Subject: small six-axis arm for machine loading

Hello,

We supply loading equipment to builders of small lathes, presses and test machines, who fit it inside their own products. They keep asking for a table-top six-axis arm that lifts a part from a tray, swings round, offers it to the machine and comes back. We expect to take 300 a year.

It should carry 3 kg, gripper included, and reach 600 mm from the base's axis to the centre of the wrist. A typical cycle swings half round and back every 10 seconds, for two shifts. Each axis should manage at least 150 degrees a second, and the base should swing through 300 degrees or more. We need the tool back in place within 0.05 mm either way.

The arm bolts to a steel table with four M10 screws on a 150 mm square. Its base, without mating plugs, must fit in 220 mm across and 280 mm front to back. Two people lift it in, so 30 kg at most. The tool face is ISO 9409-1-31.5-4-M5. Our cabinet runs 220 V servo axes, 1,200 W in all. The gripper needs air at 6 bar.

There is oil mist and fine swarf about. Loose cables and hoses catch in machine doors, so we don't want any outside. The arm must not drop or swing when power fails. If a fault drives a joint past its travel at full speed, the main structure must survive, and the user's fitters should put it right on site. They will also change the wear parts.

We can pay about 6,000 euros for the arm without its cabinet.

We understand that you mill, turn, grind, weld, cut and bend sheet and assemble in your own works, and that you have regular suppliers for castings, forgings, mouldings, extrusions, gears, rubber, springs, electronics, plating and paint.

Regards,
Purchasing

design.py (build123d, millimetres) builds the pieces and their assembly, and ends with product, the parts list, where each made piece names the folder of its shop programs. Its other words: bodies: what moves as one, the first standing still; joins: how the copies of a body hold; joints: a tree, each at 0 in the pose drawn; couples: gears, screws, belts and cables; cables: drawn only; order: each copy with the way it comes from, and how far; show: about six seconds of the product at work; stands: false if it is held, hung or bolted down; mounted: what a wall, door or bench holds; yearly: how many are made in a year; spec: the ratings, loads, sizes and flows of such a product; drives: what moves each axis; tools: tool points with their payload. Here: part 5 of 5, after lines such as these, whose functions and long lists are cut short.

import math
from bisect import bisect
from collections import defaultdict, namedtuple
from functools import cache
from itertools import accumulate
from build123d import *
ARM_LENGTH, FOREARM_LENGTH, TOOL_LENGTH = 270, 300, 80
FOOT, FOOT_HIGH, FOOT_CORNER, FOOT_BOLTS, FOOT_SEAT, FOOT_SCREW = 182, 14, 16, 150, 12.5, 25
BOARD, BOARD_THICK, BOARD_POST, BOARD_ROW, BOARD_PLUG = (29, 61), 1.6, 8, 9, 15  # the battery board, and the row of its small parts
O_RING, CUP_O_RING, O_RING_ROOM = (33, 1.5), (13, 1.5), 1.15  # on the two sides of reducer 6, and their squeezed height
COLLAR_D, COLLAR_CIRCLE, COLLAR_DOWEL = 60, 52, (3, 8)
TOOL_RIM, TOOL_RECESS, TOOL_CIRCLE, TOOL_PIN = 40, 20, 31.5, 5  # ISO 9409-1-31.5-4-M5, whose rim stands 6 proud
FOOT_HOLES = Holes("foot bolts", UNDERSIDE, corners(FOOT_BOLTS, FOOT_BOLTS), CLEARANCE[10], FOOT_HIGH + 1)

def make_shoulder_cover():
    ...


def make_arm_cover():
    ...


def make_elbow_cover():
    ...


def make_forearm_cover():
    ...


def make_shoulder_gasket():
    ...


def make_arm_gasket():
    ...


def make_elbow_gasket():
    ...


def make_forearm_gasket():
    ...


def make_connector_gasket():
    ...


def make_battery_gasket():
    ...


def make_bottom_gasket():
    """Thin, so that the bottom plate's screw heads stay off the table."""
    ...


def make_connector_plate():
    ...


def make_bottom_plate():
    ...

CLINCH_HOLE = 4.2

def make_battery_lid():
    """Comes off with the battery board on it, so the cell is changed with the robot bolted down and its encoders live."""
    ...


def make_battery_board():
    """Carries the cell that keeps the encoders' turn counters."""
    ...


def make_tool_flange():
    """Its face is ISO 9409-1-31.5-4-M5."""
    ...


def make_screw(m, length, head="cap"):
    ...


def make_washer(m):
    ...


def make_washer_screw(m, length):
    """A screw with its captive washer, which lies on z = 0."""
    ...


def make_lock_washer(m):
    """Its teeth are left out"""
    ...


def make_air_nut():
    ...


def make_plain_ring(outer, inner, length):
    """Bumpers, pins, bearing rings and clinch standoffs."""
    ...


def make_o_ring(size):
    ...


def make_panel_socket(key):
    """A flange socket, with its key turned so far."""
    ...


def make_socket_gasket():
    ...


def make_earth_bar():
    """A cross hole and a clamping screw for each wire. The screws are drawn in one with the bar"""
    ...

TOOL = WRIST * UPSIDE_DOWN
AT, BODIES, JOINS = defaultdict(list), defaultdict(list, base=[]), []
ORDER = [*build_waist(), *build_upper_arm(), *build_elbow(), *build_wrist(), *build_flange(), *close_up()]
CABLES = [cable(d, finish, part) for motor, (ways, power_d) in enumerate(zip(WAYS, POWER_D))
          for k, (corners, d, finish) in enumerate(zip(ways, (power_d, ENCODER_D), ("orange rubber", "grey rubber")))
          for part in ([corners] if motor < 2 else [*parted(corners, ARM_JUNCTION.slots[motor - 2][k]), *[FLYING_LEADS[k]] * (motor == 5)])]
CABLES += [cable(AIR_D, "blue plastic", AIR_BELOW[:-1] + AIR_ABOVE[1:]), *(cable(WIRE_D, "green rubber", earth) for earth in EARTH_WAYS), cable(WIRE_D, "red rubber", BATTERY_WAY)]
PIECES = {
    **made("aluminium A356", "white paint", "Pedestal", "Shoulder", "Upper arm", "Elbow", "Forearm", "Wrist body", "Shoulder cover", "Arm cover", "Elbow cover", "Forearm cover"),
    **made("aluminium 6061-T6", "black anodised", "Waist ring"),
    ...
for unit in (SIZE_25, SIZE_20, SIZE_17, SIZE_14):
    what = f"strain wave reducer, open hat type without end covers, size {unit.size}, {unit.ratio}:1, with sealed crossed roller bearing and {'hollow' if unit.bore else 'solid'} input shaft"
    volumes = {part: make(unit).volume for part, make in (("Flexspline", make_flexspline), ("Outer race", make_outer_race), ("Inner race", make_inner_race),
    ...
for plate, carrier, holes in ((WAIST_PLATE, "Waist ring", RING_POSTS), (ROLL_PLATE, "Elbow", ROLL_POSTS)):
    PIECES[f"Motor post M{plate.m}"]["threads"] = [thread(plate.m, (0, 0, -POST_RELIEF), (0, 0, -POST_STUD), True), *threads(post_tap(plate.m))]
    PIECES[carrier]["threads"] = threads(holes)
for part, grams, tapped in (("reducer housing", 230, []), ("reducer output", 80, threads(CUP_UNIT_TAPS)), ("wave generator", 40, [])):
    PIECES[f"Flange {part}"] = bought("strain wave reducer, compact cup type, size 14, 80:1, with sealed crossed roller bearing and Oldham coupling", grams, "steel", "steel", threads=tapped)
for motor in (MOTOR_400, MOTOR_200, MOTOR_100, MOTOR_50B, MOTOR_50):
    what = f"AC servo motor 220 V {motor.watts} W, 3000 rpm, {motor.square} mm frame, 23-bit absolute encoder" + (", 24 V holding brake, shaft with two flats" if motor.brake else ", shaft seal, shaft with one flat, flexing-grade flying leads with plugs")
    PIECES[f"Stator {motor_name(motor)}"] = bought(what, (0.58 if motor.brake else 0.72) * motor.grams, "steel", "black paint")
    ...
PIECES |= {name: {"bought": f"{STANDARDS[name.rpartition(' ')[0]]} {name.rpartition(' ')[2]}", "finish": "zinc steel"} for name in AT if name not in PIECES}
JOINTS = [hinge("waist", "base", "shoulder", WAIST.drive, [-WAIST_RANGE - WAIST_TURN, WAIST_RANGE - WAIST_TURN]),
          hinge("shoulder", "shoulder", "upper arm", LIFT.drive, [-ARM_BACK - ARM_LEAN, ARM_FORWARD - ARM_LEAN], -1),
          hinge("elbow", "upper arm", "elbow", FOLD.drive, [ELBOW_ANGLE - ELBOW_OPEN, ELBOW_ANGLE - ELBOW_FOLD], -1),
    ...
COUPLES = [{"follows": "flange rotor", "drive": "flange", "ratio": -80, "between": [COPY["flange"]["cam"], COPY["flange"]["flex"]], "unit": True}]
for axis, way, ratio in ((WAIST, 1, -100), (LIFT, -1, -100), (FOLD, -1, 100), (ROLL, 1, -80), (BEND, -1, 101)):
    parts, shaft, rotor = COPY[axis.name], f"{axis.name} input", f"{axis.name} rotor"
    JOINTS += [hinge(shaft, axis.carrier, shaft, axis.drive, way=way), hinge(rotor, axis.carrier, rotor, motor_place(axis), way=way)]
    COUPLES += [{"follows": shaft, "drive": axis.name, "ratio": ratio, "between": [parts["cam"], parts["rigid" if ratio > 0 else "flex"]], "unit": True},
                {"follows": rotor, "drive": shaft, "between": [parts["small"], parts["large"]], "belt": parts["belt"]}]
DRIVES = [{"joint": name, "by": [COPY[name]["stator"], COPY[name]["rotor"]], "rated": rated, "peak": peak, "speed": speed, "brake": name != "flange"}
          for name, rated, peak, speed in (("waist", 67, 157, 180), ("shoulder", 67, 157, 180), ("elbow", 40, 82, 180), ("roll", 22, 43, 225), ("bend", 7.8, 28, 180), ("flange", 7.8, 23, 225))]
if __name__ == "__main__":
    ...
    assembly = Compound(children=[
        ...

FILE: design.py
        *[at * make_o_ring(CUP_O_RING) for at in AT["Cup O-ring"]],  # Cup O-ring
        *[at * make_plain_ring(COLLAR_DOWEL[0], 0, COLLAR_DOWEL[1]) for at in AT["Flange dowel"]],  # Flange dowel
        *[at * make_tool_flange() for at in AT["Tool flange"]],  # Tool flange
        *[at * make_connector_plate() for at in AT["Connector plate"]],  # Connector plate
        *[at * make_socket_gasket() for at in AT["Socket gasket"]],  # Socket gasket
        *[at * make_panel_socket(0) for at in AT["Power socket"]],  # Power socket
        *[at * make_panel_socket(120) for at in AT["Encoder socket"]],  # Encoder socket
        *[at * make_air_nut() for at in AT["Air nut"]],  # Air nut
        *[at * make_earth_bar() for at in AT["Earth bar"]],  # Earth bar
        *[at * make_battery_lid() for at in AT["Battery lid"]],  # Battery lid
        *[at * make_plain_ring(CLINCH_HOLE, 3, BOARD_POST) for at in AT["Board post"]],  # Board post
        *[at * make_battery_board() for at in AT["Battery board"]],  # Battery board
        *[at * make_connector_gasket() for at in AT["Connector gasket"]],  # Connector gasket
        *[at * make_battery_gasket() for at in AT["Battery gasket"]],  # Battery gasket
        *[at * make_bottom_gasket() for at in AT["Bottom gasket"]],  # Bottom gasket
        *[at * make_bottom_plate() for at in AT["Bottom plate"]],  # Bottom plate
        *[at * make_shoulder_gasket() for at in AT["Shoulder gasket"]],  # Shoulder gasket
        *[at * make_shoulder_cover() for at in AT["Shoulder cover"]],  # Shoulder cover
        *[at * make_lock_washer(3) for at in AT["Lock washer M3"]],  # Lock washer M3
        *[at * make_arm_gasket() for at in AT["Arm gasket"]],  # Arm gasket
        *[at * make_arm_cover() for at in AT["Arm cover"]],  # Arm cover
        *[at * make_elbow_gasket() for at in AT["Elbow gasket"]],  # Elbow gasket
        *[at * make_elbow_cover() for at in AT["Elbow cover"]],  # Elbow cover
        *[at * make_forearm_gasket() for at in AT["Forearm gasket"]],  # Forearm gasket
        *[at * make_forearm_cover() for at in AT["Forearm cover"]],  # Forearm cover
        *[at * make_screw(3, 8, "button") for at in AT["Button screw M3x8"]],  # Button screw M3x8
        *[at * make_screw(3, 8) for at in AT["Screw M3x8"]],  # Screw M3x8
        *[at * make_screw(3, 10) for at in AT["Screw M3x10"]],  # Screw M3x10
        *[at * make_screw(3, 12) for at in AT["Screw M3x12"]],  # Screw M3x12
        *[at * make_screw(3, 14) for at in AT["Screw M3x14"]],  # Screw M3x14
        *[at * make_screw(3, 16) for at in AT["Screw M3x16"]],  # Screw M3x16
        *[at * make_screw(3, 22) for at in AT["Screw M3x22"]],  # Screw M3x22
        *[at * make_screw(3, 25) for at in AT["Screw M3x25"]],  # Screw M3x25
        *[at * make_screw(3, 30) for at in AT["Screw M3x30"]],  # Screw M3x30
        *[at * make_screw(4, 6) for at in AT["Screw M4x6"]],  # Screw M4x6
        *[at * make_screw(4, 8) for at in AT["Screw M4x8"]],  # Screw M4x8
        *[at * make_screw(4, 10) for at in AT["Screw M4x10"]],  # Screw M4x10
        *[at * make_screw(4, 12) for at in AT["Screw M4x12"]],  # Screw M4x12
        *[at * make_screw(4, 16) for at in AT["Screw M4x16"]],  # Screw M4x16
        *[at * make_screw(4, 25) for at in AT["Screw M4x25"]],  # Screw M4x25
        *[at * make_screw(4, 35) for at in AT["Screw M4x35"]],  # Screw M4x35
        *[at * make_screw(5, 30) for at in AT["Screw M5x30"]],  # Screw M5x30
        *[at * make_screw(6, 8) for at in AT["Screw M6x8"]],  # Screw M6x8
        *[at * make_screw(10, 25) for at in AT["Screw M10x25"]],  # Screw M10x25
        *[at * make_screw(3, 4, "set") for at in AT["Set screw M3x4"]],  # Set screw M3x4
        *[at * make_screw(3, 5, "set") for at in AT["Set screw M3x5"]],  # Set screw M3x5
        *[at * make_screw(3, 8, "set") for at in AT["Set screw M3x8"]],  # Set screw M3x8
        *[at * make_screw(4, 10, "set") for at in AT["Set screw M4x10"]],  # Set screw M4x10
        *[at * make_screw(3, 8, "sunk") for at in AT["Sunk screw M3x8"]],  # Sunk screw M3x8
        *[at * make_screw(4, 10, "sunk") for at in AT["Sunk screw M4x10"]],  # Sunk screw M4x10
        *[at * make_washer_screw(3, 12) for at in AT["Washer screw M3x12"]],  # Washer screw M3x12
        *[at * make_washer_screw(4, 8) for at in AT["Washer screw M4x8"]],  # Washer screw M4x8
        *[at * make_washer_screw(4, 16) for at in AT["Washer screw M4x16"]],  # Washer screw M4x16
        *[at * make_washer(10) for at in AT["Washer M10"]],  # Washer M10
    ])

product = {
    "name": "Six-axis robot arm",
    "yearly": 300,
    "pieces": PIECES,
    "bodies": dict(BODIES),
    "joins": JOINS,
    "joints": JOINTS,
    "couples": COUPLES,
    "drives": DRIVES,
    "tools": [{"on": "Tool flange-1", "at": list((TOOL * Pos(0, 0, TOOL_LENGTH)).position), "payload_kg": 3}],
    "cables": CABLES,
    "order": ORDER,
    "show": [{"move": {"waist": -45, "shoulder": 32, "elbow": -4, "bend": -28, "flange": 90}, "seconds": 1.2},
             {"move": {"waist": -45, "shoulder": -10, "elbow": 0, "bend": 10, "flange": 90}, "seconds": 0.8},
             {"move": {"waist": 130, "shoulder": -15, "elbow": -20, "roll": 90, "bend": -20, "flange": -120}, "seconds": 1.5},
             {"move": {"waist": 130, "shoulder": 25, "elbow": -62, "roll": 165, "bend": -98, "flange": -270}, "seconds": 1.1},
             {"move": {"waist": 0, "shoulder": 0, "elbow": 0, "roll": 0, "bend": 0, "flange": 0}, "seconds": 1.6}],
    "stands": False,
    # The foot's four screws hold in the tapped holes of a steel table, which is left out
    "mounted": ["Pedestal-1", *(f"Screw M10x{FOOT_SCREW}-{k + 1}" for k in range(len(FOOT_HOLES.points)))],
    "spec": {"grams": 23000, "volts": 220, "watts": 1200, "loads": [{"on": "Tool flange-1", "newtons": 90, "way": [0, 0, -1]}],
             "mates": [["Tool flange-1", f"PCD {TOOL_CIRCLE}"], ["Pedestal-1", f"holes {FOOT_BOLTS}"]]},
}
